We want a robot vacuum that also mops, with a dock that charges it and empties it. It's for people in flats who don't want to touch the dust every day. We sell under our own brand and a contract maker builds it, 100,000 sets a year. I'd like to pay about 95 euros a set ex works. The maker is an injection moulder with a hand assembly line. They can't paint, and they can't balance fast rotors.

The robot has to get under furniture with a 105 mm gap and measure no more than 375 mm across anywhere, soft side bristles aside. Keep it under 3 kg with empty tanks, so anyone can carry it upstairs. It should find its way in the dark, drive at 0.25 m/s or more, get onto rugs, stay off stairs and stop its wheels when lifted. It needs at least 4.5 kPa of suction and room for 180 ml of dust and 180 ml of water. Our cordless range uses 14.4 V packs and 40 W suction motors, so please stay with those ratings. A charge should last 2.5 hours at the quiet setting on hard floor.

The dock stands against a wall in a hallway: no more than 320 wide, 160 deep and 280 high. It runs on 220 to 240 V with a European two-pin plug and has to pass EN 60335. It should hold at least ten full loads from the robot, and emptying it mustn't raise a cloud of dust. The white parts will be seen every day, so no screws on top, please.

---

**What the brief fixes**

- A 2.7 kg robot at 0.3 m/s carries ½ × 2.7 × 0.3² = 0.12 J into each chair leg.
- The dock must pull dust out of a parked robot. I set 12 kPa for that, so its bag chamber is a pressure part.
- Water and dust come and go, so the balance shifts during a run.

**Finding the way under a 105 mm gap**

1. *Laser scanner in a turret.* A camera is flat but fails in the dark. Dead reckoning with a bumper costs less but covers a flat at random and wastes charge. A bought triangulating scanner works in the dark, and its rotor arrives finished. Its base sits in a tray sunk to 52 mm above the floor. The body top stays at 77 mm and only the 74 mm turret rises to 95 mm.

2. *Two driven wheels on the centre line and a caster in front.* The robot turns on the spot, which a steered axle cannot do. The tyres are 66 mm across on a 226 mm track.

**Drives**

3. *Wheels.* At 3 kg, with a full tank, each tyre carries at most 14.7 N. With a grip of 0.5 it slips at 7.4 N, or 0.24 N m at 33 mm. The drive is rated at 0.25 N m and peaks at 0.7, so grip sets the limit even on a floor that grips better. Three spur stages (48/12, 52/12, 40/12) give 57.8:1, and 87 rpm gives 0.30 m/s. At rated load the motor gives 0.25 / 57.8 = 4.3 mN m before losses, about 2.3 W from a 3 W motor. Brushless hub motors would run longer, but the price decides for brushed motors and moulded acetal and nylon gears. The axle runs in a sintered bush.

4. *Swinging wheel arms.* Each wheel can drop 26 mm to follow a rug's edge. A spring of about 18 N, an estimate, pulls 20.8 mm above the pivot, and the axle lies 50.4 mm behind it: 18 × 20.8 / 50.4 = 7.4 N at the tyre. A fin on the arm presses a switch in the last 3 mm of the drop, so a rug's edge does not read as lifting.

5. *Roller and side brush.* The roller needs 0.05 N m at 1,300 rpm, or 6.8 W, from a 9 W motor through 7.8:1. That is 2.4 N at the bristle tips. Its housing floats on two pivots, and a rubber bellows joins it to the fixed bin inlet. The side brush needs 0.03 N m at 160 rpm, 0.5 W from a 1 W gear motor.

**Dust, water and balance**

6. *One drawer at the rear for dust and water.* A bin under a top hatch would break up the top surface around the turret and need another duct to reach the dock. At the rear, the bin's outlet meets the dock when the robot reverses. The dust room continues through the tank as a tunnel moulded in one with it, so no glued seam lies under water. Each side holds about 200 ml. The drawer's body and lids are clear polycarbonate, so both levels can be seen when it is out. A pump with a check valve feeds four drip holes over a mop cloth that clips on underneath.

7. *Ballast in the nose.* A full tank puts 0.2 kg about 130 mm behind the axle, 26 kg mm. Seven steel plates, 0.3 kg about 101 mm ahead, give 30 kg mm. One blanking die makes the 3 mm plates; a 21 mm block would need casting or milling.

8. *Fan and battery.* The 40 W fan comes balanced and gives 5 kPa. Four 18650 cells give 14.4 V × 2.6 Ah = 37 Wh. The quiet setting draws 14 W: fan 4, roller 3, wheels 3, scanner 2, boards 1.4, side brush 0.6. That gives 2.6 hours.

**Knocks**

9. *A half-ring bumper with 4 mm of travel.* Two leaf springs hold it out. The switches stand 0.3 mm off and close after 2 mm more. At the end of travel a solid block meets the chassis with 0.7 mm of switch travel left, so a straight knock does not land on the switches.

**The dock**

10. *A bag instead of a cyclone and cup.* A cup costs the owner nothing to run, but tipping it out raises the dust the brief forbids. A 2.5 litre bag takes 2.5 / 0.2 = 12 loads and lifts out from above. An open collar would let dust out on the way, so a rubber flap hangs behind it: the air stream pushes it open, and it falls shut afterwards. It makes each bag a little dearer and takes some of the suction.

11. *Bag above, blower below.* Side by side would also fit 320 mm, but the blower's inlet is on top, so it would need a duct from the chamber. Stacked, it draws straight through the chamber's floor.

12. *Ribs against suction.* 12 kPa on 268 × 126 mm presses the lid with 405 N. Ten ribs, 8 mm deep at a 25 mm pitch, stiffen its 2 mm skin. A strip with one rib sees 595 N mm and about 20 MPa, roughly half of what ABS bears. The chamber's walls and floor bear the same 12 kPa, and their stress is still to be worked out.

13. *Mains safety.* Base, housing, lid and chamber are flame-retardant ABS. A guard boxes in each charging contact, and the blower is double insulated.

14. *Back to the wall.* A lid that opened to 100° would lean 26 mm behind the dock, and a cord at the rear would need about 30 mm. So the lid stops at 93°, just past upright, where it leans back 9 mm, and two fins on the base keep the dock's back 13 mm off the wall. That takes 145 + 13 = 158 of the 160 mm. The cord leaves through one end of the base and the exhaust through the other.

**How each family is made**

- Shells, chassis, bumper, housings: ABS, injection moulded in their final colour, since nobody can paint. Walls are mostly about 2 mm with 0.6° of draft. Slides form grilles, windows, clips, ports and cross holes.
- Bin, tank top, lid, bumper window: moulded polycarbonate.
- Gears, latch, fork, caster wheel: moulded acetal or nylon.
- Tyres: elastomer moulded over their hubs.
- Bellows and bumper rubber: pressed EPDM. Foam seals: die cut.
- Leaf springs, contacts, ballast, metal filter: stamped.
- Roller core: sawn from an extruded ABS profile. Coil springs: wound. Caster stem: headed.
- Bought: motors, fan, blower, scanner, pump, battery, sensors, power supply, bag, screws.

**Leads**

The main board stands above the battery with sockets along its edges. Leads to the wheel arms end near the arms' pivots, so they hardly move. Leads from the rear contacts lie on the shell's deck, out of the bin's way, and are plugged in through an opening that the top plate hides.

**Order of assembly**

1. Build wheel modules, roller unit, bumper and bin off the line.
2. Fit floor sensors, bumper springs, caster, side brush motor, roller unit, bellows and wheel modules to the chassis.
3. Add fan, duct, switches, ballast and main board; plug in. Slide in the bin.
4. Fit button board, contacts, scanner and turret cap to the shell. Plug in scanner and button, then screw the shell on from below with ten screws.
5. Plug in the rear leads through the deck, drop in the button and clip on the top plate. Fit the bumper and screw on its lower strip.
6. From below, fit battery, hatch, roller, cover and side brush. Click on the mop.
7. Build the dock upward from its base.

For service, roller cover and mop click off by hand, the side brush has one screw and the battery hatch two.

**Check against the brief**

- Under 105 mm: met, 95 mm.
- 375 mm across: met, 337 mm from bumper rubber to mop edge.
- Under 3 kg: met, 2.7 kg.
- 0.25 m/s: met, 0.30 m/s.
- 4.5 kPa: met by the fan's rating of 5; losses at the floor to be tested.
- 180 ml each: met, about 200 ml.
- 14.4 V and 40 W: met.
- 2.5 hours: 2.6 by calculation, too close on estimated draws to count as met. To be tested; if it falls short, the pack needs cells of more than 2.6 Ah.
- Dock size: met with the lid shut, 285 × 158 × 253 mm with the fins.
- Dock against the wall: met. The fins touch the wall, the open lid takes 9 of the 13 mm behind the dock, and cord and exhaust leave through the ends of the base.
- Ten loads: met, 12.
- Dust cloud: the bag holds the dust, and a flap shuts its collar; to be tested.
- Mains supply and plug: met. EN 60335: to be tested.
- Darkness: met by the scanner. Rugs, stairs (four sensors look down at the floor), lifting and mopping: to be tested.
- No screws on top: met.
- 95 euros: not costed. Brushed drives, blanked ballast and unpainted mouldings serve it, but parts, tools and labour must be priced before release.
- 100,000 sets a year: not shown; mould cavities and times on the assembly line have to be worked out.

Weak spots I accept:

- At full suction a charge lasts about 45 minutes, and charging at 0.5 A takes over five hours.
- The turret has no bump switch; ribs behind its posts are there to take the knock. Whether the posts bear the 0.12 J stays open until their stress is calculated and a knock tested.
- The top plate's square hooks release only from under the deck, so the bumper must come off and the shell be unscrewed and raised within the length of its leads first.
- With tank and bin full and the mop off, the centre of mass is only about 5 mm ahead of the axle, an estimate still to be tested. If the nose lifts, the ballast must grow.

design.py (build123d, millimetres) builds the pieces and their assembly, and ends with product, the parts list, where each made piece names the folder of its shop programs. Its other words: bodies: what moves as one, the first standing still; joins: how the copies of a body hold; joints: a tree, each at 0 in the pose drawn; stops: copies that meet at the end of a range; couples: gears, screws, belts and cables; followers: pushed along until they touch; rolls: how it runs on the floor; springs: their two ends; cables: drawn only; order: each copy with the way it comes from, and how far; show: about six seconds of the product at work; along: threaded on before the wire is fixed; bends: pressed aside as the other moves; limbs: a latch, tab or flap that bends as part of its piece; yearly: how many are made in a year; spec: the ratings, loads, sizes and flows of such a product; drives: what moves each axis. Part 1 of 4:

FILE: design.py
"""Robot vacuum and mop with its self-emptying dock. X is the robot's heading, Y its left, Z up."""
from math import acos, asin, atan2, cos, degrees, hypot, pi, radians, sin, sqrt, tan

from build123d import *


# ---- Mouldings and screws
WALL, THIN, DRAFT = 2, 1.8, 0.6
SCREW_BOSS, SCREW_PILOT, SCREW_CLEAR = 6, 2.3, 3.3  # thread-forming screws 2.9
SMALL_BOSS, SMALL_PILOT, SMALL_CLEAR = 4.6, 1.7, 2.5  # thread-forming screws 2.2
SIDES = (1, -1)  # left, right

# ---- Body
BODY_R, BODY_TOP, TURRET_TOP = 165, 77, 95
BELLY, FLOOR_TOP, SKIRT_Z, RIM_TOP = 10, 12, 23, 76.5
DECK, DECK_TOP, PLATE_Z = 70.5, 72.5, 75
SKIRT_END, RIM_R = -7, 160.3
FRONT_CENTRE, FRONT_R, FRONT_FLAT, FLANGE_TOP, FRONT_TOP = -5, 158, 153, 25, 70  # wall behind the bumper
PLATE_R, PLATE_SHIFT = 157.8, -5.5
CLIPS, CLIP_CATCH = [(112, 76), (-62, 141)], 65  # the top plate's clips on each side
GRILLE_X, GRILLE_SLOT, GRILLE_PITCH, GRILLE_TOP, GRILLE_COUNT = (-96, -35), 1, 5, 67, 8
TOWER_TOP = 50
TOWERS = [(x, s * y) for x, y in [(111, 30), (77, 79), (25, 90), (-22, 150), (-101, 78)] for s in SIDES]  # shell screws
COVER_HALF, BAND_Z, COVER_SCREWS = 49, 64.2, [(-142, 14), (-142, -14)]
CONTACT_Y, CONTACT_WIDE, CONTACT_Z, CONTACT_SCREW_R = 31, 10, 68.5, 154
CONTACT_AT = degrees(asin(CONTACT_Y / BODY_R))
HOMING_Y, HOMING_X, HOMING_HIGH, HOMING_LENS = 9, -160, 4, 3  # two receivers look back at the dock's beams
LEAD_Y, LEAD_Z, PLUG_ACCESS = 27, 73.7, (-22, 8, -30, 4, 3)  # the rear leads lie on the deck and are plugged in through it

# ---- Laser turret and button
LASER_X, TURRET_R, WINDOW_Z, WINDOW_TOP, POSTS, POST_WIDE = 59, 37, 79, 87, (0, 120, 240), 5
TRAY_R, TRAY_Z, LASER_SEAT, CAP_SEAT, CAP_SCREW_R = 46, 52, 61, 68, 41
WINDOW_CORNER = 2.5
POST_RIB, POST_RIB_Y, POST_RIB_R, POST_RIB_Z = 1.3, 1.6, 31.8, 73
LASER_SCREWS, LASER_SCREW_R, LASER_MOTOR_Y = (45, 135, 222, 318), 39, -46
BELT_Z, BELT_D, HEAD_PULLEY_R, MOTOR_PULLEY_R = 70.5, 1.4, 24, 3.5
BUTTON_X, BUTTON_D, BUTTON_TRAVEL, BUTTON_WELL, BUTTON_BOARD_Z, BUTTON_SCREW_Y, BUTTON_PLAY = 122, 23, 1, 67.5, 60.4, 16, 0.3

# ---- Bumper
BUMPER_END, BUMPER_Z, BUMPER_IN, BUMPER_TRAVEL = 1, 22.7, 162, 4
PANE_Z, PANE_TOP, PANE_END, BEVEL = 37, 62, 5, 0.4
RUBBER_Z, RUBBER_TOP, RUBBER_END = 28, 32, 8
STRIP_SCREWS, STRIP_SCREW_R = (0, 35, -35, 68, -68), 160.8
TONGUE_Y, TONGUE_END, SWITCH_X, SWITCH_Z, SWITCH_EAR = 66, 133, 121, 23.3, 6.5
TONGUE_PLAY, BUMPER_STOP = 0.3, FRONT_CENTRE + FRONT_R + BUMPER_TRAVEL  # a knock ends on the chassis, with travel left in both switches
LEAF_X, LEAF_SCREW_Y, LEAF_Z, PEG_X = 153, 14, 30.5, (10, 16)
SENSORS, SENSOR_Z, SENSOR_WIDE, SENSOR_HIGH = (0, -45), 43, 16, 13  # front and wall sensor
CLIFFS, CLIFF_Z, CLIFF_SIZE = [(18, 137), (-18, 137), (56, 141), (-56, 141)], 21, (7, 16, 10)

# ---- Wheel modules; each stage is module, pinion and wheel
WHEEL_R, WHEEL_WIDE, TRACK, RIM_D, TREADS = 33, 16, 226, 58, 24
WHEEL_STAGES = [(0.5, 12, 48), (0.5, 12, 52), (0.8, 12, 40)]
GEAR_AT = [sum(m * (a + b) / 2 for m, a, b in WHEEL_STAGES[:k]) for k in range(4)]
ARM_LONG, ARM_Y, ARM_DEEP, ARM_NOSE, ARM_TAIL, ARM_SKIN = GEAR_AT[3], 122, 14.4, 14.7, 19.4, 1.6
PIVOT_Z, WHEEL_DROP = 45, 26
ARM_ANGLE = degrees(asin((PIVOT_Z - WHEEL_R) / ARM_LONG))
ARM_SWING = degrees(asin((PIVOT_Z - WHEEL_R + WHEEL_DROP) / ARM_LONG)) - ARM_ANGLE
PIVOT_X = ARM_LONG * cos(radians(ARM_ANGLE))
ARM_SCREWS = [(u, s * v) for u, v in [(22, 14), (39, 15.4)] for s in SIDES]
HORN_LEAN, HORN_HALF, HORN_THICK, HORN_R, HORN_WEB = 12, 2.75, 4.5, 21.5, 1.8
FIN_LEAN, FIN_HALF, FIN_R = 36, 1.1, 22.5  # the fin presses the drop switch in the last 3 mm of the wheel's drop
WELL = [(-35, 103.6), (66, 103.6), (66, 138.3), (61, 140.4), (-35, 140.4)]
WELL_POSTS, ROOF_Z, JOURNAL_D, TRUNNION_D = [(-39.5, 136), (20, 145.5), (70.5, 105)], 60.2, 28, 8
SPRING_Y, SPRING_Z, SPRING_BACK, SPRING_FRONT, DROP_SWITCH = 135.5, 65.8, -31, 51, (50.2, 123.6)
SPRING_EYES = (SPRING_BACK - 2.5, SPRING_FRONT + 3)  # where the hooks bear, behind the bridge and in the horn's hole
SWITCH_BODY, SWITCH_HOLES, SWITCH_TRAVEL = (12.8, 5.8), (3.25, 6.8), 1.4
FACE_370, FACE_385 = (3, 8.5), (2.5, 8)  # faces of the motor sizes: two M3 on 17, two M2.5 on 16

# ---- Nose wheel and side brush
NOSE_X, NOSE_R, NOSE_TRAIL, NOSE_WELL_R, NOSE_ROOF, NOSE_TOP, FORK_HEM = 122, 12, 6, 21.5, 31.2, 41, 20
BRUSH_AT, BRUSH_SEAT, BRUSH_EARS, BRUSH_EAR_R, BRUSH_R, BRUSH_ARMS, BRUSH_TURN = (93.5, -94), 21, (180, 65), 19, 82, (0, 120, 240), -78

# ---- Roller unit
ROLLER_X, ROLLER_R, BRISTLE_R, ROLLER_HALF, BARREL_R, BARREL_HALF, MOUTH_Z = -25, 20, 21, 76, 21.5, 83, 7
FLOAT_X, FLOAT_Z, FLOAT_ARM_Y, FLOAT_TAIL, FLOAT_GAP = 24, 18, 44, 12, 1.2
FLOAT_RANGE = degrees(atan2(FLOAT_GAP, FLOAT_TAIL))
CAP_SCREW, CAP_Z = (32, 50.3), 20.2
ROLLER_STAGES, ROLLER_LEAN = [(0.6, 16, 34), (0.8, 12, 44)], 45
ROLLER_GEAR_AT = [sum(m * (a + b) / 2 for m, a, b in ROLLER_STAGES[:k]) for k in range(3)]
CASE_DEEP, CASE_SCREWS, CASE_MOUNTS, CASE_MOUNT_R = 13, [(48.5, 0), (-4, -15), (27, 18.5)], (35, -35), 25.5
LATCH_Y, BAR_Y, MOUTH_BACK, DUCT_END, DUCT_HALF, DUCT_TOP = 58, 27, -55, -51, 36, 37
BELLOWS_HALF, BELLOWS_Z, BELLOWS_TOP, BELLOWS_SKIN, FOLDS = 42, 12.6, 46.5, 1, (-59.4, -54.4)
RING_BACK, RING_FRONT, RING_WALL = -61.3, -56.8, 1.5  # the ring that carries the bellows and the seal against the bin

# ---- Fan, battery, main board
FAN_AT, FAN_R, FAN_Z, FAN_TOP, DUCT_Z, DUCT_LID, FAN_SEAL = (-72, -102), 29, 26, 46, 47.5, 62, 2.2
DUCT_POSTS = [(-59.5, -70.5), (-96, -125.6)]
BATTERY_X, BATTERY_HALF, BATTERY_ROOF, HATCH_SCREWS = 68, (19.5, 67.3), 33.8, [(58, 75), (58, -75)]
BOARD_AT, BOARD_SIZE, BOARD_Z, BOARD_HOLES = (64, 0), (80, 136), 38, (68, 126)
SPEAKER_AT, REED_AT, POGO_Y, POGO_Z = (-68, 118), (-80, 90), 98, 53
MAGNET_AT = (REED_AT[0] - 5, REED_AT[1])  # under one blade of the reed, not under its gap
WEIGHT_PLATES, WEIGHT_THICK, WEIGHT_Z, WEIGHT_SCREWS = 7, 3, FLOOR_TOP + THIN, [(110, 46.5), (110, -46.5)]  # 300 g keep the nose down when the tank is full
WEIGHT_TOP = WEIGHT_Z + WEIGHT_PLATES * WEIGHT_THICK

PLUGS = {"left wheel": (48, 68), "right wheel": (46, -68), "battery": (66, -68), "side brush": (86, -68), "laser": (66, 60),  # mouths of the main board's sockets
         "speaker": (24, 46), "roller": (24, 30), "pump": (24, 12), "charge": (24, -12), "fan": (24, -44), "button": (104, 0), "left sensors": (104, 46), "right sensors": (104, -46)}

# ---- Bin, tank and mop
BIN_FRONT, BIN_STEP, BIN_NOSE, BIN_WAIST, BIN_KEEL, BIN_WING = -63, -108.5, 60, 64, 90, 118
BIN_Z, WING_Z, BIN_RIM, BIN_TOP, BIN_OUT, BIN_LID_OPEN = 12.5, 23.4, 61.5, 63.5, 120, 110
INSET_X, INSET_HALF, PORT_Z, PARTITION_Y, LEDGE_Z = -150, 38, 29, 54, 43
TUNNEL, TUNNEL_Z = (59, 25.6, 6), 28.3  # the dust room runs on through the tank to the outlet: 200 ml of each
AIR_X, AIR_WIDE, AIR_Z, INLET_Z, INLET_HIGH = -80, 26, 53.5, 26.5, 15
LID_AXIS, LID_LUG_Y, CATCH_X, CATCH_Y, CATCH_Z = (-59.5, BIN_RIM), 41, -101, 64.8, 52
FILL_AT, PUMP_AT, DRAIN_AT, NIPPLES = (-127, -70), (-123.5, 73), (-130, 47), [(-130, 60), (-117, 60)]
LATCH_HALF, GRIP_HALF, HOOK_Y, HOOK_R = 21, 11.2, 16.2, 162.2
LATCH_X, LATCH_Z, LATCH_TRAVEL, DRIP_X, DRIPS, RAIL_Y = -156, 48, 3, -117, (-54, -18, 18, 54), 70
MOP_CENTRE, MOP_R, MOP_FRONT, MOP_EAR, MOP_EAR_Y, MOP_Z, MOP_HEM = -8, 163, -57, -39, 104, 4, 5
TAPE_WIDE, TAPE_LONG, STRIP_LONG, TAPE_R, TAPE_ANGLES, EAR_TAPE_Y, MOP_RIBS = 16, 40, 220, 148, (15, 36, 57), 130, (-86, -97, -108, -131)

# ---- Dock, about its own centre; its face looks toward -Y
DOCK_AT, DOCK_SIZE, DOCK_CORNER = (748, 1455), (285, 145, 253), 22
FEET, BASE_TOP, HOUSING_TOP, DOCK_LID_Z = 2, 83, 240, 242.3
BAY_R, BAY_Y, SCOOP_TOP, PANEL_HALF, PANEL_Z = 167, -217.5, 104, 77, 8
DOCK_CONTACT_Z, DOCK_CONTACT_HIGH, LIGHT_Z, LIGHT_WIDE = 69, 18, 116, 20
CHANNEL_Y, CHANNEL_HALF, CHANNEL_X, CHANNEL_TOP, RISER_X, RISER_D, INLET_TOP, COLLAR_Z = -20, 15, (-127, 30), 44, -110, 30, 205, 180
CHAMBER_Z, BAG_Z, CHAMBER_SIZE, BLOWER_AT, BLOWER_Z, BLOWER_TOP = 134, 141, (268, 126), (76, 6), 26, 126
DOCK_TOWERS = [(-118, 46), (-72, -51), (122, -46), (12, 50)]
DOCK_FEET = [(s * 112, t * 56) for s in SIDES for t in SIDES]
DUCT_SCREWS = [(x, CHANNEL_Y + s * 21) for x, s in [(-118, 1), (-95, -1), (-40, 1), (-52, -1), (16, 1)]]
HINGE_Y, HINGE_Z, HINGE_X, DOCK_LID_OPEN, SEAL_Z = 68.5, 246.8, 112, 93, 249
WALL_GAP, SPACER_X = 13, 90  # two fins keep the wall clear of the open lid
DOCK_BOARD_AT, DOCK_BOARD_SIZE, DOCK_BOARD_HOLES, DOCK_BOARD_Z = (-27, 35), (60, 56), (52, 48), 12
SUPPLY_AT, SUPPLY_SCREW, BEACON_Y, BEACON_SCREW, BLADE_Y, BLADE_SCREW_X = (-84, 35), 24, -35.6, (16, 58), -47, 58
GUARD_Y, GUARD_HALF, GUARD_SCREW, BEAM_X, BEAM_Z = -42.6, 63.8, (50, 53.4), 6, 71
SNAP_Y, SNAP_HALF, SNAP_SILL, CORD_FLATS = -67.35, 4.6, 239.4, 9.6  # the lid's catch and the cord's bush
CORD_Y, CORD_Z, COLLAR_X, COLLAR_HALF, BAG_OUT = 17, 44, -95, 30.5, 120
COLLAR_LIP, SEAL_SEAT = 3.8, 0.4  # from the back of the collar's slot
BAG_SWITCH = (COLLAR_X + COLLAR_LIP - 1.6, CHANNEL_Y + 22)  # under the collar's edge
DOCK_PLUGS = {"mains": (-42.5, 54), "feed": (-29, 54), "blower": (-15.5, 54), "supply": (-45, 12), "contacts": (-37, 12), "beacon": (-27.5, 12), "bag": (-18, 12)}
BEACON_SIZE, BEACON_Z, BEACON_PLUG_Z = (40, 70), 87, 88
INLET_SCREWS = [(RISER_X, CHANNEL_Y + s * 23) for s in SIDES]


# ---- Sketches
def polar(r, angle, centre=(0, 0)):
    return centre[0] + r * cos(radians(angle)), centre[1] + r * sin(radians(angle))


def slant(depth):
    """What the draft takes off a side over that depth."""
    return depth * tan(radians(DRAFT))


def disc(r, x=0, y=0):
    return Face(Wire.make_circle(r, Plane((x, y, 0))))


def filled(edges):
    face = Face(Wire(edges))
    return face if face.normal_at().Z > 0 else -face


def outline(*points, r=0):
    face = filled(Wire.make_polygon([(x, y, 0) for x, y in points]).edges())
    return face.fillet_2d(r, face.vertices()) if r else face


def rect(x0, x1, y0, y1, r=0):
    return outline((x0, y0), (x1, y0), (x1, y1), (x0, y1), r=r)


def oblong(long, wide, r=0, x=0, y=0):
    return rect(x - long / 2, x + long / 2, y - wide / 2, y + wide / 2, r)


def hexagon(flats):
    return outline(*[polar(flats / sqrt(3), a) for a in range(0, 360, 60)])


def hull(*circles):
    """The outline of a band round circles (r, x) that lie in a row along X."""
    leans = [degrees(acos((a[0] - b[0]) / (b[1] - a[1]))) for a, b in zip(circles, circles[1:])]
    turns, edges = [180, *leans, 0], []
    for k, (r, x) in enumerate(circles):
        for s in SIDES:
            edges.append(Edge.make_three_point_arc(*[polar(r, s * a, (x, 0)) for a in (turns[k], (turns[k] + turns[k + 1]) / 2, turns[k + 1])]))
            if k < len(leans):
                edges.append(Edge.make_line(polar(r, s * leans[k], (x, 0)), polar(circles[k + 1][0], s * leans[k], (circles[k + 1][1], 0))))
    return filled(edges).clean()


def turned(sketch, angle, x=0, y=0):
    return sketch.moved(Location((x, y, 0), (0, 0, angle)))


def sided(points, side):
    return [(x, side * y) for x, y in points]


def teeth(module, count, shift, phase=0):
    """Involute spur gear of 20 degrees with a backlash of 0.16 module in the pair; phase 0 has a tooth on +X."""
    pitch, pressure = module * count / 2, radians(20)
    base, root, tip = pitch * cos(pressure), pitch - module * (1.25 - shift), pitch + module * (0.95 + shift)
    involute = lambda a: tan(a) - a
    half = lambda r: degrees((pi / 2 + 2 * shift * tan(pressure) - 0.08) / count + involute(pressure) - involute(acos(min(base / r, 1))))
    foot, edges = max(base, root), []
    flank = [foot, foot + 0.4 * (tip - foot), tip]
    for k in range(count):
        a = 360 * (k + phase) / count
        for s in SIDES:
            edges.append(Edge.make_three_point_arc(*[polar(r, a + s * half(r)) for r in flank]))
            if foot > root:
                edges.append(Edge.make_line(polar(root, a + s * half(foot)), polar(foot, a + s * half(foot))))
        edges.append(Edge.make_line(polar(tip, a - half(tip)), polar(tip, a + half(tip))))
        edges.append(Edge.make_line(polar(root, a + half(foot)), polar(root, a + 360 / count - half(foot))))
    return filled(edges)


# ---- Features. A sketch lies on XY, or on ACROSS (y, z; levels along X) or FLANK (x, z; levels along -Y)
ACROSS, FLANK = Plane.YZ, Plane.XZ


def prism(sketch, start, end, draft=DRAFT, on=Plane.XY):
    """The sketch extruded from one level to the other, narrowing by the draft on its way."""
    solids, way = [], on.z_dir * (1 if end > start else -1)
    for face in sketch.faces():
        solid = Solid.extrude(on.offset(start).location * face, way * abs(end - start))
        if draft:
            walls = [f for f in solid.faces() if abs(f.normal_at().dot(way)) < 0.5]
            solid = solid.draft(walls, Plane(on.offset(start).origin, z_dir=way), draft)
        solids.append(solid)
    return solids[0] if len(solids) == 1 else Compound(solids)


def spun(points, x=0, y=0):
    """The profile (radius, height) revolved about an upright axis."""
    return Solid.revolve(Plane.XZ.location * outline(*points), 360, Axis.Z).moved(Location((x, y, 0), (0, 0, 180)))


def common(first, *others):
    for other in others:
        first = Compound(first.intersect(other).solids())
    return first


def pad(sketch, start, end, draft=DRAFT, on=Plane.XY, within=None):
    solid = prism(sketch, start, end, draft, on)
    add(common(solid, within) if within else solid)


def pocket(sketch, start, end, draft=DRAFT, on=Plane.XY):
    add(prism(sketch, start, end, draft, on), mode=Mode.SUBTRACT)


def cut(*solids):
    add(list(solids), mode=Mode.SUBTRACT)


def bosses(places, d, top, foot, on=Plane.XY, within=None):
    """Round bosses that have the diameter d at their top and widen toward their foot."""
    solids = [prism(disc(d / 2, x, y), top, foot, -DRAFT, on) for x, y in places]
    add([common(s, within) for s in solids] if within else solids)


def holes(places, d, start, end, draft=0, on=Plane.XY):
    cut(*[prism(disc(d / 2, x, y), start, end, draft, on) for x, y in places])


def pilots(places, d, mouth, end, on=Plane.XY):
    """Cored holes for thread-forming screws."""
    holes(places, d, mouth, end, DRAFT, on)


def folded(runs, angles, thick, radius):
    """Edge view of a strip that starts at the origin along +X with its metal toward +Y: straight runs with bends between."""
    point, heading, edges = Vector(0, 0), 0, []
    ahead = lambda a, r: Vector(*polar(r, a))
    edges.append(Edge.make_line(point, point + ahead(90, thick)))
    for run, angle in zip(runs, [*angles, 0]):
        edges += [Edge.make_line(point + ahead(heading + 90, t), point + ahead(heading + 90, t) + ahead(heading, run)) for t in (0, thick)]
        point += ahead(heading, run)
        if angle:
            arm = radius + thick if angle > 0 else -radius
            centre = point + ahead(heading + 90, arm)
            edges += [Edge.make_three_point_arc(*[centre + ahead(heading + f * angle - 90, arm - t) for f in (0, 0.5, 1)]) for t in (0, thick)]
            heading += angle
            point = centre + ahead(heading - 90, arm)
    return filled([*edges, Edge.make_line(point, point + ahead(heading + 90, thick))])


def coil(outer, wire, length):
    with BuildPart() as spring:
        pad(disc(outer / 2) - disc(outer / 2 - wire), 0, length, 0)
    return spring.part


def sheet(sketch, thick):
    with BuildPart() as piece:
        extrude(sketch, amount=thick, dir=(0, 0, 1))
    return piece.part


# ======== Chassis and shells
def bin_plan(grow=0, wing=BIN_WING, back=-200):
    """The bin seen from above, open toward the rear."""
    half = [(BIN_FRONT + grow, BIN_NOSE + grow), (BIN_STEP + grow, BIN_WAIST + grow), (BIN_STEP + grow, wing + grow), (back, wing + grow)]
    return outline(*half, *sided(half, -1)[::-1])


def well_plan(side, grow=0):
    (x0, y0), (x1, _), (_, y1), (x2, y2), _ = WELL
    return outline(*sided([(x0 - grow, y0 - grow), (x1 + grow, y0 - grow), (x1 + grow, y1 + 0.7 * grow), (x2 + 0.3 * grow, y2 + grow), (x0 - grow, y2 + grow)], side))


def pivot_seats(side):
    """Both bearings of a wheel arm, split between chassis and wheel housing."""
    return [prism(disc(d / 2 + 0.2, PIVOT_X, PIVOT_Z), -side * y0, -side * y1, 0, FLANK)
            for d, y0, y1 in [(JOURNAL_D, WELL[0][1] - 4, WELL[0][1] + 1), (TRUNNION_D, WELL[3][1] - 1, WELL[3][1] + 2.6)]]


def hatch_plan(grow):
    plan = oblong(2 * (BATTERY_HALF[0] + 3 + grow), 2 * (BATTERY_HALF[1] + 3 + grow), 3 + grow, BATTERY_X)
    return plan + [disc(5.5 + grow, x, y) for x, y in HATCH_SCREWS]


def board_holes(centre, spacing):
    return [(centre[0] + s * spacing[0] / 2, centre[1] + t * spacing[1] / 2) for s in SIDES for t in SIDES]


def pan(inset, top):
    """The chassis's dished underside: small in front, where the bumper runs, and full behind."""
    front = spun([(0, BELLY + inset), (140 - inset / 2, BELLY + inset), (151 - inset * 1.3 + (top - SKIRT_Z) * 0.85, top), (0, top)], FRONT_CENTRE)
    rear = spun([(0, BELLY + inset), (146 - inset / 4, BELLY + inset), (163.7 - inset * 1.5, 18.5 + inset / 2), (164 - inset * 1.5, top), (0, top)])
    return common(front, prism(rect(-40, 170, -170, 170), 0, 40, 0)) + common(rear, prism(rect(-180, SKIRT_END - inset, -180, 180), SKIRT_Z + 3, 0, 1))


def leaf_pilots():
    return [prism(disc(SMALL_PILOT / 2, s * LEAF_SCREW_Y, LEAF_Z), LEAF_X + 1, LEAF_X - 6.8, DRAFT, ACROSS) for s in SIDES]


def make_chassis():
    inside = pan(1, SKIRT_Z) + prism(disc(FRONT_R - 1, FRONT_CENTRE) + (disc(162.5) & rect(-170, SKIRT_END - 1, -170, 170)), SKIRT_Z, 80, 0)
    front = disc(FRONT_R, FRONT_CENTRE) & rect(SKIRT_END - 7, 170, -170, 170)
    wall = (disc(FRONT_R - 0.1, FRONT_CENTRE) & oblong(400, 2 * FRONT_FLAT)) - (disc(FRONT_R - 2.6, FRONT_CENTRE) & oblong(400, 2 * FRONT_FLAT - 5))
    switch_posts = [(SWITCH_X, s * TONGUE_Y + t * SWITCH_EAR) for s in SIDES for t in SIDES]
    brush_posts = [polar(BRUSH_EAR_R, a, BRUSH_AT) for a in BRUSH_EARS]
    well_posts = [p for s in SIDES for p in sided(WELL_POSTS, s)]
    saddles = sided([CAP_SCREW], 1) + sided([CAP_SCREW], -1)
    cliff = lambda grow: [turned(oblong(CLIFF_SIZE[0] + grow, CLIFF_SIZE[1] + grow, x=r), a) for a, r in CLIFFS]
    battery = lambda grow: oblong(2 * (BATTERY_HALF[0] + grow), 2 * (BATTERY_HALF[1] + grow), 0.8 + grow, BATTERY_X)
    with BuildPart() as chassis:
        add(pan(0, SKIRT_Z))
        pad(front, SKIRT_Z, FLANGE_TOP)
        pad(disc(162.7) & rect(-170, SKIRT_END - 0.5, -170, 170), SKIRT_Z, FLANGE_TOP)  # lip inside the shell's skirt
        cut(pan(WALL, FLANGE_TOP + 0.5))
        pad(wall & rect(SKIRT_END - 1.5, 170, -170, 170), FLANGE_TOP, FRONT_TOP)
        # bin bay
        pad(bin_plan(2.1), BAND_Z, BELLY + 1, -DRAFT, within=inside)
        for side in SIDES:
            pad(well_plan(side, THIN), PIVOT_Z, BELLY + 1, -DRAFT, within=inside)
            for (x, y), way in zip(WELL_POSTS, (0, -90, 180)):  # webs from the posts to the well
                pad(turned(rect(1.5, 4, -2.7, 2.7), side * way, x, side * y), PIVOT_Z, BELLY + 1, -DRAFT, within=inside)
            pad(rect(FLOAT_X - 4.5, CAP_SCREW[0], side * (FLOAT_ARM_Y + 3.4), side * (FLOAT_ARM_Y + 7)), CAP_Z, BELLY + 1, -DRAFT)
            pad(oblong(WALL, 10, x=FLOAT_X - 16, y=side * FLOAT_ARM_Y), FLOAT_Z - WALL, BELLY + 1, -DRAFT)  # rest of the roller unit
            pad(rect(LEAF_X - 8, LEAF_X, side * LEAF_SCREW_Y - 2.2, side * LEAF_SCREW_Y + 2.2), LEAF_Z + 3, BELLY + 1, -DRAFT, within=inside)
            pad(rect(LEAF_X - 2, LEAF_X, side * (LEAF_SCREW_Y - 5), side * (LEAF_SCREW_Y + 5)), SKIRT_Z, LEAF_Z + 5, 0)
            pad(rect(LEAF_X - 1, LEAF_X + 1, side * (LEAF_SCREW_Y - 4), side * (LEAF_SCREW_Y + 4)), SKIRT_Z, LEAF_Z - LEAF_STRIP[4] / 2 - 0.1)  # keeps the leaf from turning
            pad(oblong(1.4, 12, x=CAP_SCREW[0] + 4.6, y=side * CAP_SCREW[1]), CAP_Z + THIN, BELLY + 1, -DRAFT)  # and the pivot cap
            pad(rect(BIN_FRONT + 1, MOUTH_BACK - 0.5, side * BELLOWS_HALF, side * (BELLOWS_HALF + 3.6)), BELLOWS_TOP, BELLY + 1, -DRAFT)  # seat of the bellows' ring
        # battery bay, nose well, side brush recess, sensor pockets
        pad(hatch_plan(WALL), FLOOR_TOP + THIN, BELLY + 1, -DRAFT)
        pad(battery(THIN), BATTERY_ROOF + THIN, BELLY + 1, -DRAFT)
        pad(disc(NOSE_WELL_R + THIN, NOSE_X), NOSE_ROOF + WALL, BELLY + 1, -DRAFT, within=inside)
        pad(disc(15, *BRUSH_AT), BRUSH_SEAT, BELLY + 1, -DRAFT, within=inside)
        for plan in cliff(3.2):
            pad(plan, CLIFF_Z + 7, BELLY + 1, -DRAFT, within=inside)
        # fan cradle, exhaust guide, speaker seat
        pad(disc(22, *FAN_AT) - disc(20, *FAN_AT), BELLY + 1, FAN_Z - 2.1)
        pad(disc(17, *FAN_AT) - disc(15.4, *FAN_AT), BELLY + 1, FAN_Z - 6)  # keeps the fan's motor in place in a knock
        pad(rect(-44, -42.2, -154, -139), FAN_TOP, BELLY + 1, -DRAFT, within=inside)
        pad(rect(-66.6, -64.8, -147, -134), FAN_Z + 6, BELLY + 1, -DRAFT, within=inside)
        for side in SIDES:  # ribs across the floor
            pad(rect(BATTERY_X + 21, NOSE_X - 3, side * WEIGHT_SCREWS[0][1] - 0.7, side * WEIGHT_SCREWS[0][1] + 0.7), WEIGHT_Z, BELLY + 1, -DRAFT)
            pad(rect(BATTERY_X - 12.6, BATTERY_X - 11.4, side * (BATTERY_HALF[1] + 12), side * (WELL[0][1] - 1)), 19, BELLY + 1, -DRAFT)
            pad(rect(5.8, 7, side * (FLOAT_ARM_Y + 10), side * (WELL[0][1] - 1)), 17, BELLY + 1, -DRAFT)
            pad(rect(5.8, BATTERY_X - 21, side * 23.4, side * 24.6), 19, BELLY + 1, -DRAFT)
        pad(disc(15.8, *SPEAKER_AT) - disc(12.5, *SPEAKER_AT), BELLY + 1, 20)
        pocket(disc(14.2, *SPEAKER_AT), 21, 17)
        pad(oblong(16.8, 6.8, 0, *REED_AT) - oblong(14.2, 4.2, 0, *REED_AT), BELLY + 1, FLOOR_TOP + 1.2)
        bosses(WEIGHT_SCREWS, SCREW_BOSS, WEIGHT_TOP - 0.2, BELLY + 1)
        bosses(TOWERS, 10.4, TOWER_TOP, BELLY + 1, within=inside)
        bosses(well_posts, SCREW_BOSS, PIVOT_Z, BELLY + 1, within=inside)
        bosses(DUCT_POSTS, SCREW_BOSS, FAN_TOP - 4, BELLY + 1, within=inside)
        bosses(board_holes(BOARD_AT, BOARD_HOLES), SCREW_BOSS, BOARD_Z, BELLY + 1)
        bosses(brush_posts, SCREW_BOSS, BRUSH_SEAT + 2, BELLY + 1, within=inside)
        bosses(saddles, SCREW_BOSS, CAP_Z, BELLY + 1)
        bosses(HATCH_SCREWS, SCREW_BOSS + 3.4, FLOOR_TOP + 4, BELLY + 1)
        bosses(HATCH_SCREWS, SCREW_BOSS, 25, BELLY + 1)
        bosses(switch_posts, SMALL_BOSS, SWITCH_Z, BELLY + 1, within=inside)
        bosses([(NOSE_X, 0)], 8.4, NOSE_TOP, NOSE_ROOF + 1)
        # openings
        rib = turned(rect(-3, 3, 0.15, 1), -SIDE_TAPER, AIR_X, -AIR_Y)  # keeps the bin against the duct seal
        cut(common(prism(bin_plan(0.5) - rib, BAND_Z + 1, FLOOR_TOP), prism(oblong(400, 2 * BIN_KEEL + 1), SKIRT_Z, 0) + prism(oblong(400, 400), SKIRT_Z, 80, 0)))
        pocket(outline((BIN_FRONT - 7, BIN_NOSE - 7), (BIN_STEP - 1.5, BIN_WAIST - 7), (BIN_STEP - 1.5, BIN_KEEL + 0.3), (-200, BIN_KEEL + 0.3), (-200, -BIN_KEEL - 0.3),
                       (BIN_STEP - 1.5, -BIN_KEEL - 0.3), (BIN_STEP - 1.5, 7 - BIN_WAIST), (BIN_FRONT - 7, 7 - BIN_NOSE)), FLOOR_TOP + 0.5, BELLY - 1)
        for side in SIDES:  # hollows under the tank's wings
            cut(common(pan(WALL, FLANGE_TOP + 0.5), prism(rect(-200, BIN_STEP - 0.1, side * (BIN_KEEL + 2.5), side * (BIN_WING - 0.1)), SKIRT_Z + 0.1, BELLY)))
        pocket(rect(BIN_FRONT - 8, RING_FRONT + 0.45, -BELLOWS_HALF - RING_WALL - 0.5, BELLOWS_HALF + RING_WALL + 0.5), BELLY - 1, BELLOWS_TOP + RING_WALL)
        pocket(rect(RING_FRONT - 1, MOUTH_BACK + 1, -BELLOWS_HALF - 0.7, BELLOWS_HALF + 0.7), BELLY - 1, BELLOWS_TOP + 1)
        pocket(rect(BIN_FRONT - 1, BIN_FRONT + 5, -52, 52), BAND_Z + 1, 56)
        pocket(oblong(AIR_WIDE + 7.6, 10, x=AIR_X, y=-BIN_NOSE - 3), BAND_Z + 1, DUCT_Z - 1)
        pocket(oblong(8, 14.4, x=BIN_STEP + 1.5, y=POGO_Y), BAND_Z + 1, POGO_Z)
        pocket(rect(BIN_STEP - 1, CATCH_X + 8, BIN_NOSE, CATCH_Y + 3), BAND_Z + 1, CATCH_Z - 7)  # way for the lid's catch
        pocket(rect(MOUTH_BACK, 5, -89, 100.6, 2), BELLY - 1, FLOOR_TOP + 1)
        for side in SIDES:
            pocket(well_plan(side), PIVOT_Z + 0.01, BELLY - 1, -DRAFT)
            cut(*pivot_seats(side))
            pocket(oblong(4.5, 12, x=FLOAT_X, y=side * (FLOAT_ARM_Y + 5)), CAP_Z + 1, FLOAT_Z - 2.2)
            pocket(rect(TONGUE_END - 4, 170, side * TONGUE_Y - 6.5, side * TONGUE_Y + 6.5), FRONT_TOP + 1, FLANGE_TOP)  # wide, so that a slanted knock can swing the bumper
            pocket(rect(PEG_X[0] - BUMPER_TRAVEL, PEG_X[1], side * (FRONT_FLAT + 1), side * 170), SKIRT_Z, FLANGE_TOP + 0.1)
        for angle in SENSORS:
            pocket(turned(rect(150, 165, -SENSOR_WIDE / 2 - 0.4, SENSOR_WIDE / 2 + 0.4), angle, FRONT_CENTRE), FRONT_TOP + 1, SENSOR_Z)
        pocket(hatch_plan(0.3), BELLY - 1, BELLY + THIN)
        pocket(battery(0), BATTERY_ROOF, BELLY - 1, -DRAFT)
        pocket(oblong(10, 10, x=BATTERY_X - 2, y=-BATTERY_HALF[1]), BATTERY_ROOF + 3, 22)  # way for the battery's lead
        pocket(disc(NOSE_WELL_R, NOSE_X), NOSE_ROOF, BELLY - 1, -DRAFT)
        pocket(disc(13, *BRUSH_AT), BRUSH_SEAT - WALL, BELLY - 1, -DRAFT)
        holes([BRUSH_AT], 10.3, BRUSH_SEAT - 3, BRUSH_SEAT + 1)
        holes([(NOSE_X, 0)], 4.2, NOSE_ROOF - 1, NOSE_TOP + 1)
        cut(*[prism(plan, CLIFF_Z, CLIFF_Z + 8, -DRAFT) for plan in cliff(0.2)])
        cut(*[prism(plan, CLIFF_Z + 0.01, BELLY - 1, -DRAFT) for plan in cliff(-2)])
        holes(TOWERS, 7, TOWER_TOP - WALL, BELLY - 1, -DRAFT)
        holes(TOWERS, SCREW_CLEAR, TOWER_TOP - 3, TOWER_TOP + 1)
        pilots(well_posts, SCREW_PILOT, PIVOT_Z, 24)
        pilots(DUCT_POSTS, SCREW_PILOT, FAN_TOP - 4, 21)
        pilots(board_holes(BOARD_AT, BOARD_HOLES), SCREW_PILOT, BOARD_Z, 16)
        pilots(WEIGHT_SCREWS, SCREW_PILOT, WEIGHT_TOP - 0.2, 18)
        pilots(brush_posts, SCREW_PILOT, BRUSH_SEAT + 2, FLOOR_TOP + 1)
        pilots(saddles, SCREW_PILOT, CAP_Z, FLOOR_TOP - 0.3)
        holes(HATCH_SCREWS, 8.8, BELLY, FLOOR_TOP + 2.4, DRAFT)
        pilots(HATCH_SCREWS, SCREW_PILOT, FLOOR_TOP + 2.4, 23.4)
        pilots(switch_posts, SMALL_PILOT, SWITCH_Z, SWITCH_Z - 5.2)
        cut(*leaf_pilots())
    return chassis.part


def make_battery_hatch():
    with BuildPart() as hatch:
        pad(hatch_plan(0), BELLY + THIN, BELLY)
        bosses(HATCH_SCREWS, 8.3, FLOOR_TOP + 2.4, BELLY + 1)
        holes(HATCH_SCREWS, 6, BELLY - 1, FLOOR_TOP + 0.7, DRAFT)
        holes(HATCH_SCREWS, SCREW_CLEAR, BELLY, FLOOR_TOP + 3)
    return hatch.part


def make_battery_pad():
    return sheet(oblong(14, 70, 3), 4)


def make_nose_weight():
    """One plate of the stack between the battery bay and the nose well"""
    half = [(BATTERY_X + 22.5, 55.5), (NOSE_X - 2, 55.5), (NOSE_X - 2, 37.5), (NOSE_X - 18, 37.5), (NOSE_X - 18, 19), (NOSE_X - 24.4, 8)]
    return sheet(outline(*half, *sided(half, -1)[::-1], r=2) - [disc(3.4, x, y) for x, y in WEIGHT_SCREWS], WEIGHT_THICK)


def tray_plan(grow):
    return turned(hull((TRAY_R + grow, 0), (16 + grow, -LASER_MOTOR_Y)), -90, LASER_X)


def grille(side):
    """The slots of one flank."""
    band = prism(disc(180) - disc(BODY_R - 3.2), 0, 80, 0)
    slot = common(prism(rect(*GRILLE_X, -GRILLE_SLOT / 2, GRILLE_SLOT / 2), -side * 125, -side * 170, -DRAFT, FLANK).moved(Location((0, 0, GRILLE_TOP))), band)
    return [slot.moved(Location((0, 0, -k * GRILLE_PITCH))) for k in range(GRILLE_COUNT)]


def make_upper_shell():
    skirt = spun([(BODY_R - WALL, SKIRT_Z + 0.2), (BODY_R, SKIRT_Z + 0.2), (BODY_R - 0.55, RIM_TOP - 1), (BODY_R - 1.5, RIM_TOP), (RIM_R, RIM_TOP),
                  (RIM_R - 0.1, DECK + 0.5), (RIM_R - 0.1, DECK), (BODY_R - WALL - 0.55, DECK)])
    laser_bosses = [polar(LASER_SCREW_R, a, (LASER_X, 0)) for a in LASER_SCREWS]
    cap_bosses = [polar(CAP_SCREW_R, a, (LASER_X, 0)) for a in POSTS]
    button_bosses = [(BUTTON_X, s * BUTTON_SCREW_Y) for s in SIDES]
    tongues = (disc(161.2) - disc(159.2)) & rect(SKIRT_END - 5, 6, -170, 170)
    with BuildPart() as shell:
        add(common(skirt, prism(rect(-180, SKIRT_END, -180, 180), SKIRT_Z, 80)))
        pad((disc(161.2) & rect(-170, 6, -170, 170)) + disc(151, FRONT_CENTRE), DECK, DECK_TOP)
        pad(tongues, DECK, 47)  # seen in the gap beside the bumper
        pocket(rect(-200, -100, -BIN_WING - 0.9, BIN_WING + 0.9), SKIRT_Z, BAND_Z)
        pocket(rect(-200, -148, -COVER_HALF - 0.4, COVER_HALF + 0.4), BAND_Z - 1, 80, -DRAFT)
        pad(disc(133) - disc(131.4), DECK_TOP, PLATE_Z)  # bearers of the top plate
        pad(disc(80, -20) - disc(78.4, -20), DECK_TOP, PLATE_Z)
        pocket(disc(15, BUTTON_X) + oblong(2 * TRAY_R, 2 * TRAY_R + 50, x=LASER_X), DECK_TOP, 80, 0)
        pocket(rect(*PLUG_ACCESS), DECK_TOP + 1, DECK - 1)
        pocket(rect(-140, -90, -HOMING_Y, HOMING_Y), PLATE_Z + 1, DECK_TOP)
        for side in SIDES:
            pocket(rect(-140, -90, side * (LEAD_Y - 3), side * (LEAD_Y + 3)), PLATE_Z + 1, DECK_TOP)
            pocket(rect(-150, -127, side * (LEAD_Y - 1.5), side * (LEAD_Y + 1.5)), DECK_TOP + 1, DECK - 1)
            pad(rect(-135, BIN_FRONT - 6, side * 50 - 0.8, side * 50 + 0.8), DECK, BIN_TOP + 0.4)  # holds the bin down
        for angle in SENSORS:
            pad(turned(rect(148.5, 150.3, -6, 6), angle, FRONT_CENTRE), DECK, SENSOR_Z + SENSOR_HIGH + 0.15)
        # laser tray and button well
        pad(tray_plan(THIN), DECK, TRAY_Z)
        pocket(tray_plan(0), PLATE_Z + 1, TRAY_Z + WALL)
        pocket(oblong(16, 14, x=LASER_X + 4, y=TRAY_R - 1), TRAY_Z - 1, LASER_SEAT + 1)  # way for the scanner's lead
        bosses(laser_bosses, SMALL_BOSS, LASER_SEAT, TRAY_Z + 1)
        bosses(cap_bosses, SMALL_BOSS, CAP_SEAT, TRAY_Z + 1)
        pilots(laser_bosses, SMALL_PILOT, LASER_SEAT, TRAY_Z + WALL)
        pilots(cap_bosses, SMALL_PILOT, CAP_SEAT, TRAY_Z + WALL)
        pad(disc(10.2, BUTTON_X), DECK, BUTTON_WELL - 1.5)
        pocket(disc(8.5, BUTTON_X), DECK_TOP + 1, BUTTON_WELL)
        holes([(BUTTON_X, 0)], 11, BUTTON_WELL + 1, BUTTON_WELL - 2)
        bosses(button_bosses, SMALL_BOSS, BUTTON_BOARD_Z + 1.6, DECK)
        pilots(button_bosses, SMALL_PILOT, BUTTON_BOARD_Z + 1.6, DECK)
        bosses(TOWERS, SCREW_BOSS, TOWER_TOP, DECK)
        pilots(TOWERS, SCREW_PILOT, TOWER_TOP, DECK)
        holes(COVER_SCREWS, SMALL_CLEAR, DECK - 1, DECK_TOP + 1)
        for side in SIDES:
            for x, y in CLIPS:
                pad(rect(x - 6, x + 6, side * (y + 0.2), side * (y + 2)), CLIP_CATCH, DECK, -DRAFT)
                pocket(rect(x - 5.4, x + 5.4, side * (y - 3), side * (y + 0.1)), DECK_TOP + 3, DECK - 0.5)
        cut(*grille(1), *grille(-1))
    return shell.part


def make_top_plate():
    with BuildPart() as plate:
        pad(disc(PLATE_R) & disc(PLATE_R, PLATE_SHIFT), PLATE_Z, BODY_TOP, 0)
        fillet([e for e in plate.edges().group_by(Axis.Z)[-1]], 1.2)
        holes([(LASER_X, 0)], 2 * TURRET_R + 1.2, PLATE_Z - 1, BODY_TOP + 1)
        holes([(BUTTON_X, 0)], BUTTON_D + 0.5, PLATE_Z - 1, BODY_TOP + 1)
        for side in SIDES:
            for x, y in CLIPS:
                hook = [(y - 1.4, PLATE_Z), (y, PLATE_Z), (y, CLIP_CATCH), (y + 0.8, CLIP_CATCH), (y + 0.75, CLIP_CATCH - 0.5), (y - 0.3, CLIP_CATCH - 3), (y - 1.2, CLIP_CATCH - 3)]
                pad(outline(*[(side * a, z) for a, z in hook]), x - 6, x + 6, 0, ACROSS, prism(oblong(10, 400, x=x), PLATE_Z, 55))
    return plate.part


def turret_windows():
    half = 60 - degrees(asin(POST_WIDE / 2 / TURRET_R))
    sector = outline(polar(20, -half), polar(60, -half), (80, 0), polar(60, half), polar(20, half))
    ring = spun([(TURRET_R - 2.4, WINDOW_Z + 0.3), (TURRET_R + 1, WINDOW_Z - 0.2), (TURRET_R + 1, WINDOW_TOP + 0.2), (TURRET_R - 2.4, WINDOW_TOP - 0.3)])
    window = common(ring, prism(sector, 70, 100, 0)).solid()
    window = window.fillet(WINDOW_CORNER, window.edges().sort_by(SortBy.LENGTH)[:4])
    return [window.rotate(Axis.Z, a + 60) for a in POSTS]


def make_turret_cap():
    with BuildPart() as cap:
        pad(disc(TURRET_R + 0.2), CAP_SEAT, TURRET_TOP)
        fillet(cap.edges().group_by(Axis.Z)[-1], 2)
        for angle in POSTS:  # feet
            pad(turned(rect(TURRET_R - 1, CAP_SCREW_R + 3.2, -3, 3), angle), CAP_SEAT, CAP_SEAT + THIN)
        pocket(disc(TURRET_R - 1.6), CAP_SEAT, TURRET_TOP - THIN)
        pocket(oblong(30, 20, y=-TURRET_R + 2), CAP_SEAT - 1, DECK_TOP + 1)  # way for the belt
        holes([polar(CAP_SCREW_R, a) for a in POSTS], SMALL_CLEAR, CAP_SEAT - 1, CAP_SEAT + 3)
        cut(*turret_windows())
        for angle in POSTS:  # ribs behind the posts take a knock from low furniture
            for side in SIDES:
                pad(turned(rect(POST_RIB_R, TURRET_R - 1, side * POST_RIB_Y - POST_RIB / 2, side * POST_RIB_Y + POST_RIB / 2), angle), TURRET_TOP - 1, POST_RIB_Z)
    return cap.part


def make_button():
    with BuildPart() as button:
        pad(disc(BUTTON_D / 2), PLATE_Z, BODY_TOP)
        chamfer(button.edges().group_by(Axis.Z)[-1], 0.4)
        pad(disc(BUTTON_D / 2 + 1.8), DECK_TOP + BUTTON_TRAVEL, PLATE_Z)
        pocket(disc(BUTTON_D / 2 - 1.8), DECK_TOP, PLATE_Z + 0.3)
        bosses([(0, 0)], 3, BUTTON_WELL - 0.5 + BUTTON_PLAY, PLATE_Z + 0.5)
    return button.part


def make_button_spring():
    return coil(14, 0.6, PLATE_Z + 0.3 - BUTTON_WELL)


def homing_bores():
    return [prism(disc(HOMING_LENS / 2 + 0.1, s * HOMING_Y, DECK + HOMING_HIGH / 2), HOMING_X + 0.1, -BODY_R - 2, -DRAFT, ACROSS) for s in SIDES]


def make_contact_cover():
    band = spun([(162.6, BAND_Z), (BODY_R - 0.45, BAND_Z), (BODY_R - 0.57, RIM_TOP - 1), (BODY_R - 1.5, RIM_TOP), (RIM_R + 0.6, RIM_TOP), (RIM_R + 0.5, DECK), (RIM_R + 0.5, CONTACT_Z), (162.5, CONTACT_Z)])
    screws = [polar(CONTACT_SCREW_R, 180 + s * CONTACT_AT) for s in SIDES]
    with BuildPart() as cover:
        add(common(band, prism(rect(-180, -100, -COVER_HALF, COVER_HALF), BAND_Z - 1, 80)))
        pad(disc(162) & rect(-180, -137, -COVER_HALF + 4, COVER_HALF - 4), CONTACT_Z, DECK)
        bosses(screws, SMALL_BOSS, PLATE_Z - 0.2, DECK)
        bosses(COVER_SCREWS, SMALL_BOSS, BAND_Z + 0.3, CONTACT_Z)
        pilots(screws, SMALL_PILOT, CONTACT_Z, PLATE_Z)
        pilots(COVER_SCREWS, SMALL_PILOT, DECK, BAND_Z)
        for side in SIDES:
            pocket(turned(rect(161, 170, -CONTACT_WIDE / 2 - 0.3, CONTACT_WIDE / 2 + 0.3), 180 + side * CONTACT_AT), CONTACT_Z, BAND_Z - 1, -3)
        cut(*homing_bores())
    return cover.part


# Strips: straight runs, bends, thickness, inside radius, width, and holes as distance along the first run and diameter
CONTACT_STRIP = ([15, 6], [96], 0.3, 0.6, CONTACT_WIDE, [(4, SMALL_CLEAR)])
LEAF_STRIP = ([10, 26.2, 4], [4, -40], 0.3, 1.5, 6, [(4, SMALL_CLEAR)])
BLADE_STRIP = ([24.8, 8.8, 7, 4.1, 2.5], [90, -101, -79, 90], 0.3, 1.2, DOCK_CONTACT_HIGH, [(4, SMALL_CLEAR)])  # its face lies tangent to the docked robot


def strip(runs, angles, thick, radius, wide, punched):
    with BuildPart() as piece:
        pad(folded(runs, angles, thick, radius), -wide / 2, wide / 2, 0, FLANK)
        for x, d in punched:
            holes([(x, 0)], d, -1, 1)
    return piece.part


def make_charging_contact():
    return strip(*CONTACT_STRIP)


# ======== Bumper
def front_half(solid, end):
    return common(solid, prism(rect(end, 200, -200, 200), 0, 100, 0))


def pane_ring(grow):
    return spun([(BODY_R - 2, PANE_Z + BEVEL - grow), (BODY_R + 2 * grow, PANE_Z - 1.4 * grow), (BODY_R + 2 * grow, PANE_TOP + 1.4 * grow), (BODY_R - 2, PANE_TOP - BEVEL + grow)])


def strip_pilots():
    return [prism(disc(SMALL_PILOT / 2, *polar(STRIP_SCREW_R, a)), BUMPER_Z - 1, BUMPER_Z + 5.6) for a in STRIP_SCREWS]


def make_bumper():
    band = spun([(BUMPER_IN, BUMPER_Z), (BODY_R, BUMPER_Z + 0.5), (BODY_R, RIM_TOP - 1.2), (BODY_R - 1, RIM_TOP - 0.3), (BUMPER_IN, RIM_TOP)])
    opening = spun([(BUMPER_IN - 1, PANE_Z + 2.4), (BODY_R, PANE_Z + 1.6), (BODY_R, PANE_TOP - 1.6), (BUMPER_IN - 1, PANE_TOP - 2.4)])
    groove = spun([(BODY_R - 1, RUBBER_Z + 0.2), (BODY_R + 1, RUBBER_Z - 0.2), (BODY_R + 1, RUBBER_TOP + 0.2), (BODY_R - 1, RUBBER_TOP - 0.2)])
    inside = prism(disc(BUMPER_IN + 0.5), 0, 100, 0)
    with BuildPart() as bumper:
        add(front_half(band, BUMPER_END))
        cut(front_half(pane_ring(0.1), PANE_END))
        cut(front_half(opening, PANE_END + 3))
        cut(front_half(groove, RUBBER_END))
        for side in SIDES:  # tongues that press the switches, and shelves that ride on the chassis
            pad(oblong(8, 2.4, x=side * TONGUE_Y, y=FLANGE_TOP + 1.5), TONGUE_END + TONGUE_PLAY, 170, -DRAFT, ACROSS, inside)
            pad(rect(side * (FRONT_FLAT + 1.5), side * 170, FLANGE_TOP + 0.6, FLANGE_TOP + 2.2), BUMPER_END, 60, -DRAFT, ACROSS, inside)
        for angle in STRIP_SCREWS:  # the middle block is also the bumper's stop
            x, y = polar(STRIP_SCREW_R, angle)
            block = prism(rect(y - 2.3, y + 2.3, BUMPER_Z + 0.2, BUMPER_Z + 6.6), x - 2.3 if angle else BUMPER_STOP, x + 12, -DRAFT, ACROSS)
            add(common(block, inside))
        cut(*strip_pilots())
    return bumper.part

def make_bumper_window():
    with BuildPart() as window:
        add(front_half(pane_ring(0), PANE_END + 0.2))
    return window.part


def make_bumper_rubber():
    with BuildPart() as rubber:
        add(front_half(spun([(BODY_R - 1, RUBBER_Z + 0.2), (BODY_R, RUBBER_Z), (BODY_R + 1, RUBBER_Z + 0.4), (BODY_R + 1.4, RUBBER_Z + 1.3),
                             (BODY_R + 1.4, RUBBER_TOP - 1.3), (BODY_R + 1, RUBBER_TOP - 0.4), (BODY_R, RUBBER_TOP), (BODY_R - 1, RUBBER_TOP - 0.2)]), RUBBER_END + 0.2))
    return rubber.part


def make_bumper_trim():
    with BuildPart() as trim:
        pad((disc(BUMPER_IN) - disc(159, -2.4)) & rect(BUMPER_END, 200, -200, 200), RIM_TOP - 2.8, RIM_TOP, 0)
    return trim.part


def make_bumper_strip():
    screws = [polar(STRIP_SCREW_R, a) for a in STRIP_SCREWS]
    with BuildPart() as lower:
        add(common(spun([(151.6, BUMPER_Z), (164, BUMPER_Z), (163.8, BUMPER_Z - 3), (163, BUMPER_Z - 4), (158, BUMPER_Z - 4), (151.8, BUMPER_Z - 1.8)]),
                   prism(rect(BUMPER_END, 200, -200, 200), BUMPER_Z + 0.01, 15)))
        for side in SIDES:  # pegs that end the bumper's travel
            pad(rect(*PEG_X, side * (FRONT_FLAT + 1.5), side * (FRONT_FLAT + 4.3)), BUMPER_Z, FLANGE_TOP - 0.1, 0)
        holes(screws, 4.5, BUMPER_Z - 5, BUMPER_Z - THIN, DRAFT)
        holes(screws, SMALL_CLEAR, BUMPER_Z - 3, BUMPER_Z + 1)
    return lower.part


def make_bumper_spring():
    return strip(*LEAF_STRIP)


# ======== Fan duct
SIDE_TAPER = degrees(atan2(BIN_WAIST - BIN_NOSE, BIN_FRONT - BIN_STEP))
AIR_Y = -BIN_NOSE - (BIN_FRONT - AIR_X) * tan(radians(SIDE_TAPER))
AIR_MOUTH = Plane((AIR_X, AIR_Y, 0), x_dir=polar(1, SIDE_TAPER), z_dir=polar(1, SIDE_TAPER - 90))  # the bin's right side


def duct_plan(grow, start):
    neck = turned(rect(-AIR_WIDE / 2 - grow, AIR_WIDE / 2 + grow, -38, -start), SIDE_TAPER, AIR_X, AIR_Y)
    return neck + disc(19 + grow, *FAN_AT)


def make_fan_duct():
    with BuildPart() as duct:
        pad(duct_plan(2.5, 1.3), DUCT_Z, DUCT_LID)
        for x, y in DUCT_POSTS:  # legs down to the posts
            angle, far = degrees(atan2(y - FAN_AT[1], x - FAN_AT[0])), hypot(x - FAN_AT[0], y - FAN_AT[1])
            pad(turned(rect(18, far, -3.6, 3.6), angle, *FAN_AT), DUCT_Z, DUCT_Z + WALL)
            pad(disc(4.4, x, y), DUCT_Z, DUCT_Z + WALL)
            pad(disc(4.4, x, y), DUCT_Z, FAN_TOP - 4)
        pocket(duct_plan(0.4, 3.6), DUCT_LID + 1, DUCT_Z + THIN)
        pocket(turned(rect(-AIR_WIDE / 2, AIR_WIDE / 2, -6, 0), SIDE_TAPER, AIR_X, AIR_Y), DUCT_LID + 1, AIR_Z)
        holes([FAN_AT], 27, DUCT_Z - 1, DUCT_Z + 3)
        holes(DUCT_POSTS, 6.1, DUCT_Z + 3, FAN_TOP - 2, DRAFT)
        holes(DUCT_POSTS, SCREW_CLEAR, FAN_TOP, FAN_TOP - 5)
    return duct.part


def make_fan_duct_lid():
    with BuildPart() as lid:
        pad(duct_plan(2.4, 1.45), DUCT_LID, DUCT_LID + THIN)
        pad(duct_plan(0.2, 3.9) - duct_plan(-1, 5.1), DUCT_LID, DUCT_LID - 1)
    return lid.part


def make_duct_seal():
    return sheet(oblong(AIR_WIDE + 6, 14, 1) - oblong(AIR_WIDE, 8, 0.5), 2)


def make_fan_seal():
    return sheet(disc(20) - disc(14), FAN_SEAL)


def make_fan_cushion():
    return sheet(disc(24) - disc(17), 3)


# ======== Wheel modules. An arm's X runs from its pivot to the axle, its Z outward from the case's inner face
SHIFT = 0.35  # profile shift of the pinions, taken off their wheels
ARM_PLANES = [(2.1, 5.1), (5.6, 9), (9.4, 14)]  # where each stage's wheel lies
BUSH_AT, BUSH_GRIP, BUSH_FLANGE, PIN_SEATS, HUB_SEAT, HUB_HEX, ARM_DRAFT = (-3.3, 2.7), (-2.3, 0.6), 1, (-1.6, 1.5), -13, 6, 0.8


def arm_plan(grow=0):
    return hull((ARM_NOSE + grow, 0), (ARM_TAIL + grow, ARM_LONG))


def arm_case(side):
    horn = rect(0, HORN_R, -HORN_HALF, HORN_HALF) + disc(HORN_HALF, HORN_R)
    lean = side * (90 + ARM_ANGLE + HORN_LEAN)
    with BuildPart() as case:
        pad(arm_plan() + turned(horn, lean), ARM_DEEP, ARM_DEEP - HORN_THICK, ARM_DRAFT)
        pad(arm_plan(-HORN_THICK * tan(radians(ARM_DRAFT))), ARM_DEEP - HORN_THICK, 0, ARM_DRAFT)
        pocket(disc(3.8, *polar(HORN_R, lean)), ARM_DEEP - HORN_THICK - 0.5, ARM_DEEP - HORN_WEB)  # thin enough for the spring's eye
        pad(turned(rect(ARM_NOSE - 1, FIN_R, -FIN_HALF, FIN_HALF), side * (90 + ARM_ANGLE + FIN_LEAN)), ARM_DEEP, 0, ARM_DRAFT)
        pad(disc(ARM_NOSE - 0.25), 0, WELL[0][1] + 0.4 - ARM_Y, ARM_DRAFT)  # motor cup and journal
        pad(disc(JOURNAL_D / 2), -18, -21, ARM_DRAFT)
        pad(disc(7, ARM_LONG), 0, BUSH_AT[0], ARM_DRAFT)
        pad(disc(2.3, GEAR_AT[1]), 0, PIN_SEATS[0] - 1.2, ARM_DRAFT)
        pocket(arm_plan(-ARM_SKIN), ARM_DEEP, 1.7)
        bosses(ARM_SCREWS, SMALL_BOSS, ARM_DEEP, 1)
        bosses([(GEAR_AT[1], 0)], 5, ARM_PLANES[0][0] - 0.2, 1)
        bosses([(GEAR_AT[2], 0)], 5.4, ARM_PLANES[1][0] - 0.2, 1)
        pocket(disc(12.35), 0, -22, -DRAFT)
        holes([(0, 0)], 6.6, -1, 3)
        holes([(0, s * FACE_370[1]) for s in SIDES], SCREW_CLEAR, -1, 3)
        for x, floor in zip(GEAR_AT[1:], PIN_SEATS):
            holes([(x, 0)], 1.97, floor, 6)
        holes([(ARM_LONG, 0)], 10.94, *BUSH_GRIP)  # the bush is pressed in up to its flange, and the drafted ends of its seat grip too
        for start, end in zip(BUSH_GRIP, BUSH_AT):
            holes([(ARM_LONG, 0)], 10.94, start, end, -DRAFT)
        holes([polar(HORN_R, lean)], 1.8, ARM_DEEP, ARM_DEEP - HORN_THICK, DRAFT)
        pilots(ARM_SCREWS, SMALL_PILOT, ARM_DEEP, 2)
    return case.part


def make_left_arm_case():
    return arm_case(1)


def make_right_arm_case():
    with BuildPart() as case:
        add(mirror(arm_case(1), Plane.XZ, mode=Mode.PRIVATE))
    return case.part


def make_arm_cover():
    outer = ARM_DEEP + ARM_SKIN
    with BuildPart() as cover:
        pad(arm_plan(), ARM_DEEP, outer)
        pad((arm_plan(-ARM_SKIN - 0.15) - arm_plan(-ARM_SKIN - 1.2)) & rect(-20, 17, -20, 20), ARM_DEEP, ARM_DEEP - 1.2)  # lap in the case
        pad(disc(6.5), outer, WELL[3][1] - 0.3 - ARM_Y)
        pad(disc(TRUNNION_D / 2), outer, WELL[3][1] + 2.2 - ARM_Y, 0)
        pocket(disc(2.3), ARM_DEEP, outer + 3)
        bosses([(GEAR_AT[1], 0)], 5, ARM_PLANES[1][1] + 0.4, outer - 1)
        holes([(GEAR_AT[1], 0)], 2.05, ARM_PLANES[1][1], ARM_DEEP + 0.2)
        pad(disc(2.8, GEAR_AT[2]), outer, outer + 0.8)
        pocket(oblong(2.4, 2.05, 0.9, GEAR_AT[2]), ARM_DEEP - 1, outer - 0.3, 0)
        holes([(ARM_LONG, 0)], 7.3, ARM_DEEP - 1, outer + 1)
        holes(ARM_SCREWS, SMALL_CLEAR, ARM_DEEP - 1, outer + 1)
    return cover.part


def pinion(stage, start, end, bore):
    with BuildPart() as gear:
        pad(teeth(*stage[:2], SHIFT), start, end, 0)
        holes([(0, 0)], bore, start, end)
        cut(spun([(0, start), (bore / 2 + 0.3, start), (0, start + bore / 2 + 0.3)]))  # lead-in; it is pressed on until the shaft's end meets the tool
    return gear.part


WEB_SUNK, GEAR_GATE = 1.2, 5  # the recess in a wheel, and the radius of the gate in it


def cluster(wheel, small, wheel_at, small_at):
    """A wheel of one stage moulded in one with the pinion of the next."""
    outside = wheel_at[1] < small_at[1]
    root = wheel[0] * (wheel[2] / 2 - 1.25 - SHIFT)
    with BuildPart() as gear:
        pad(teeth(wheel[0], wheel[2], -SHIFT, 0.5), *wheel_at, 0)
        pad(teeth(*small[:2], SHIFT), *small_at, 0)
        face = wheel_at[0] if outside else wheel_at[1]
        pocket(disc(root - 1.6) - disc(3), face, face + (WEB_SUNK if outside else -WEB_SUNK), 1)
        holes([(0, 0)], 2.2, -5, 20)
    return gear.part


def make_wheel_pinion():
    return pinion(WHEEL_STAGES[0], ARM_PLANES[0][0] - 0.1, ARM_PLANES[0][1] + 1, 1.95)


def make_first_gear():
    return cluster(*WHEEL_STAGES[:2], ARM_PLANES[0], (ARM_PLANES[0][1], ARM_PLANES[1][1] + 0.2))


def make_second_gear():
    return cluster(*WHEEL_STAGES[1:], ARM_PLANES[1], (ARM_PLANES[1][1], ARM_DEEP - 0.2))
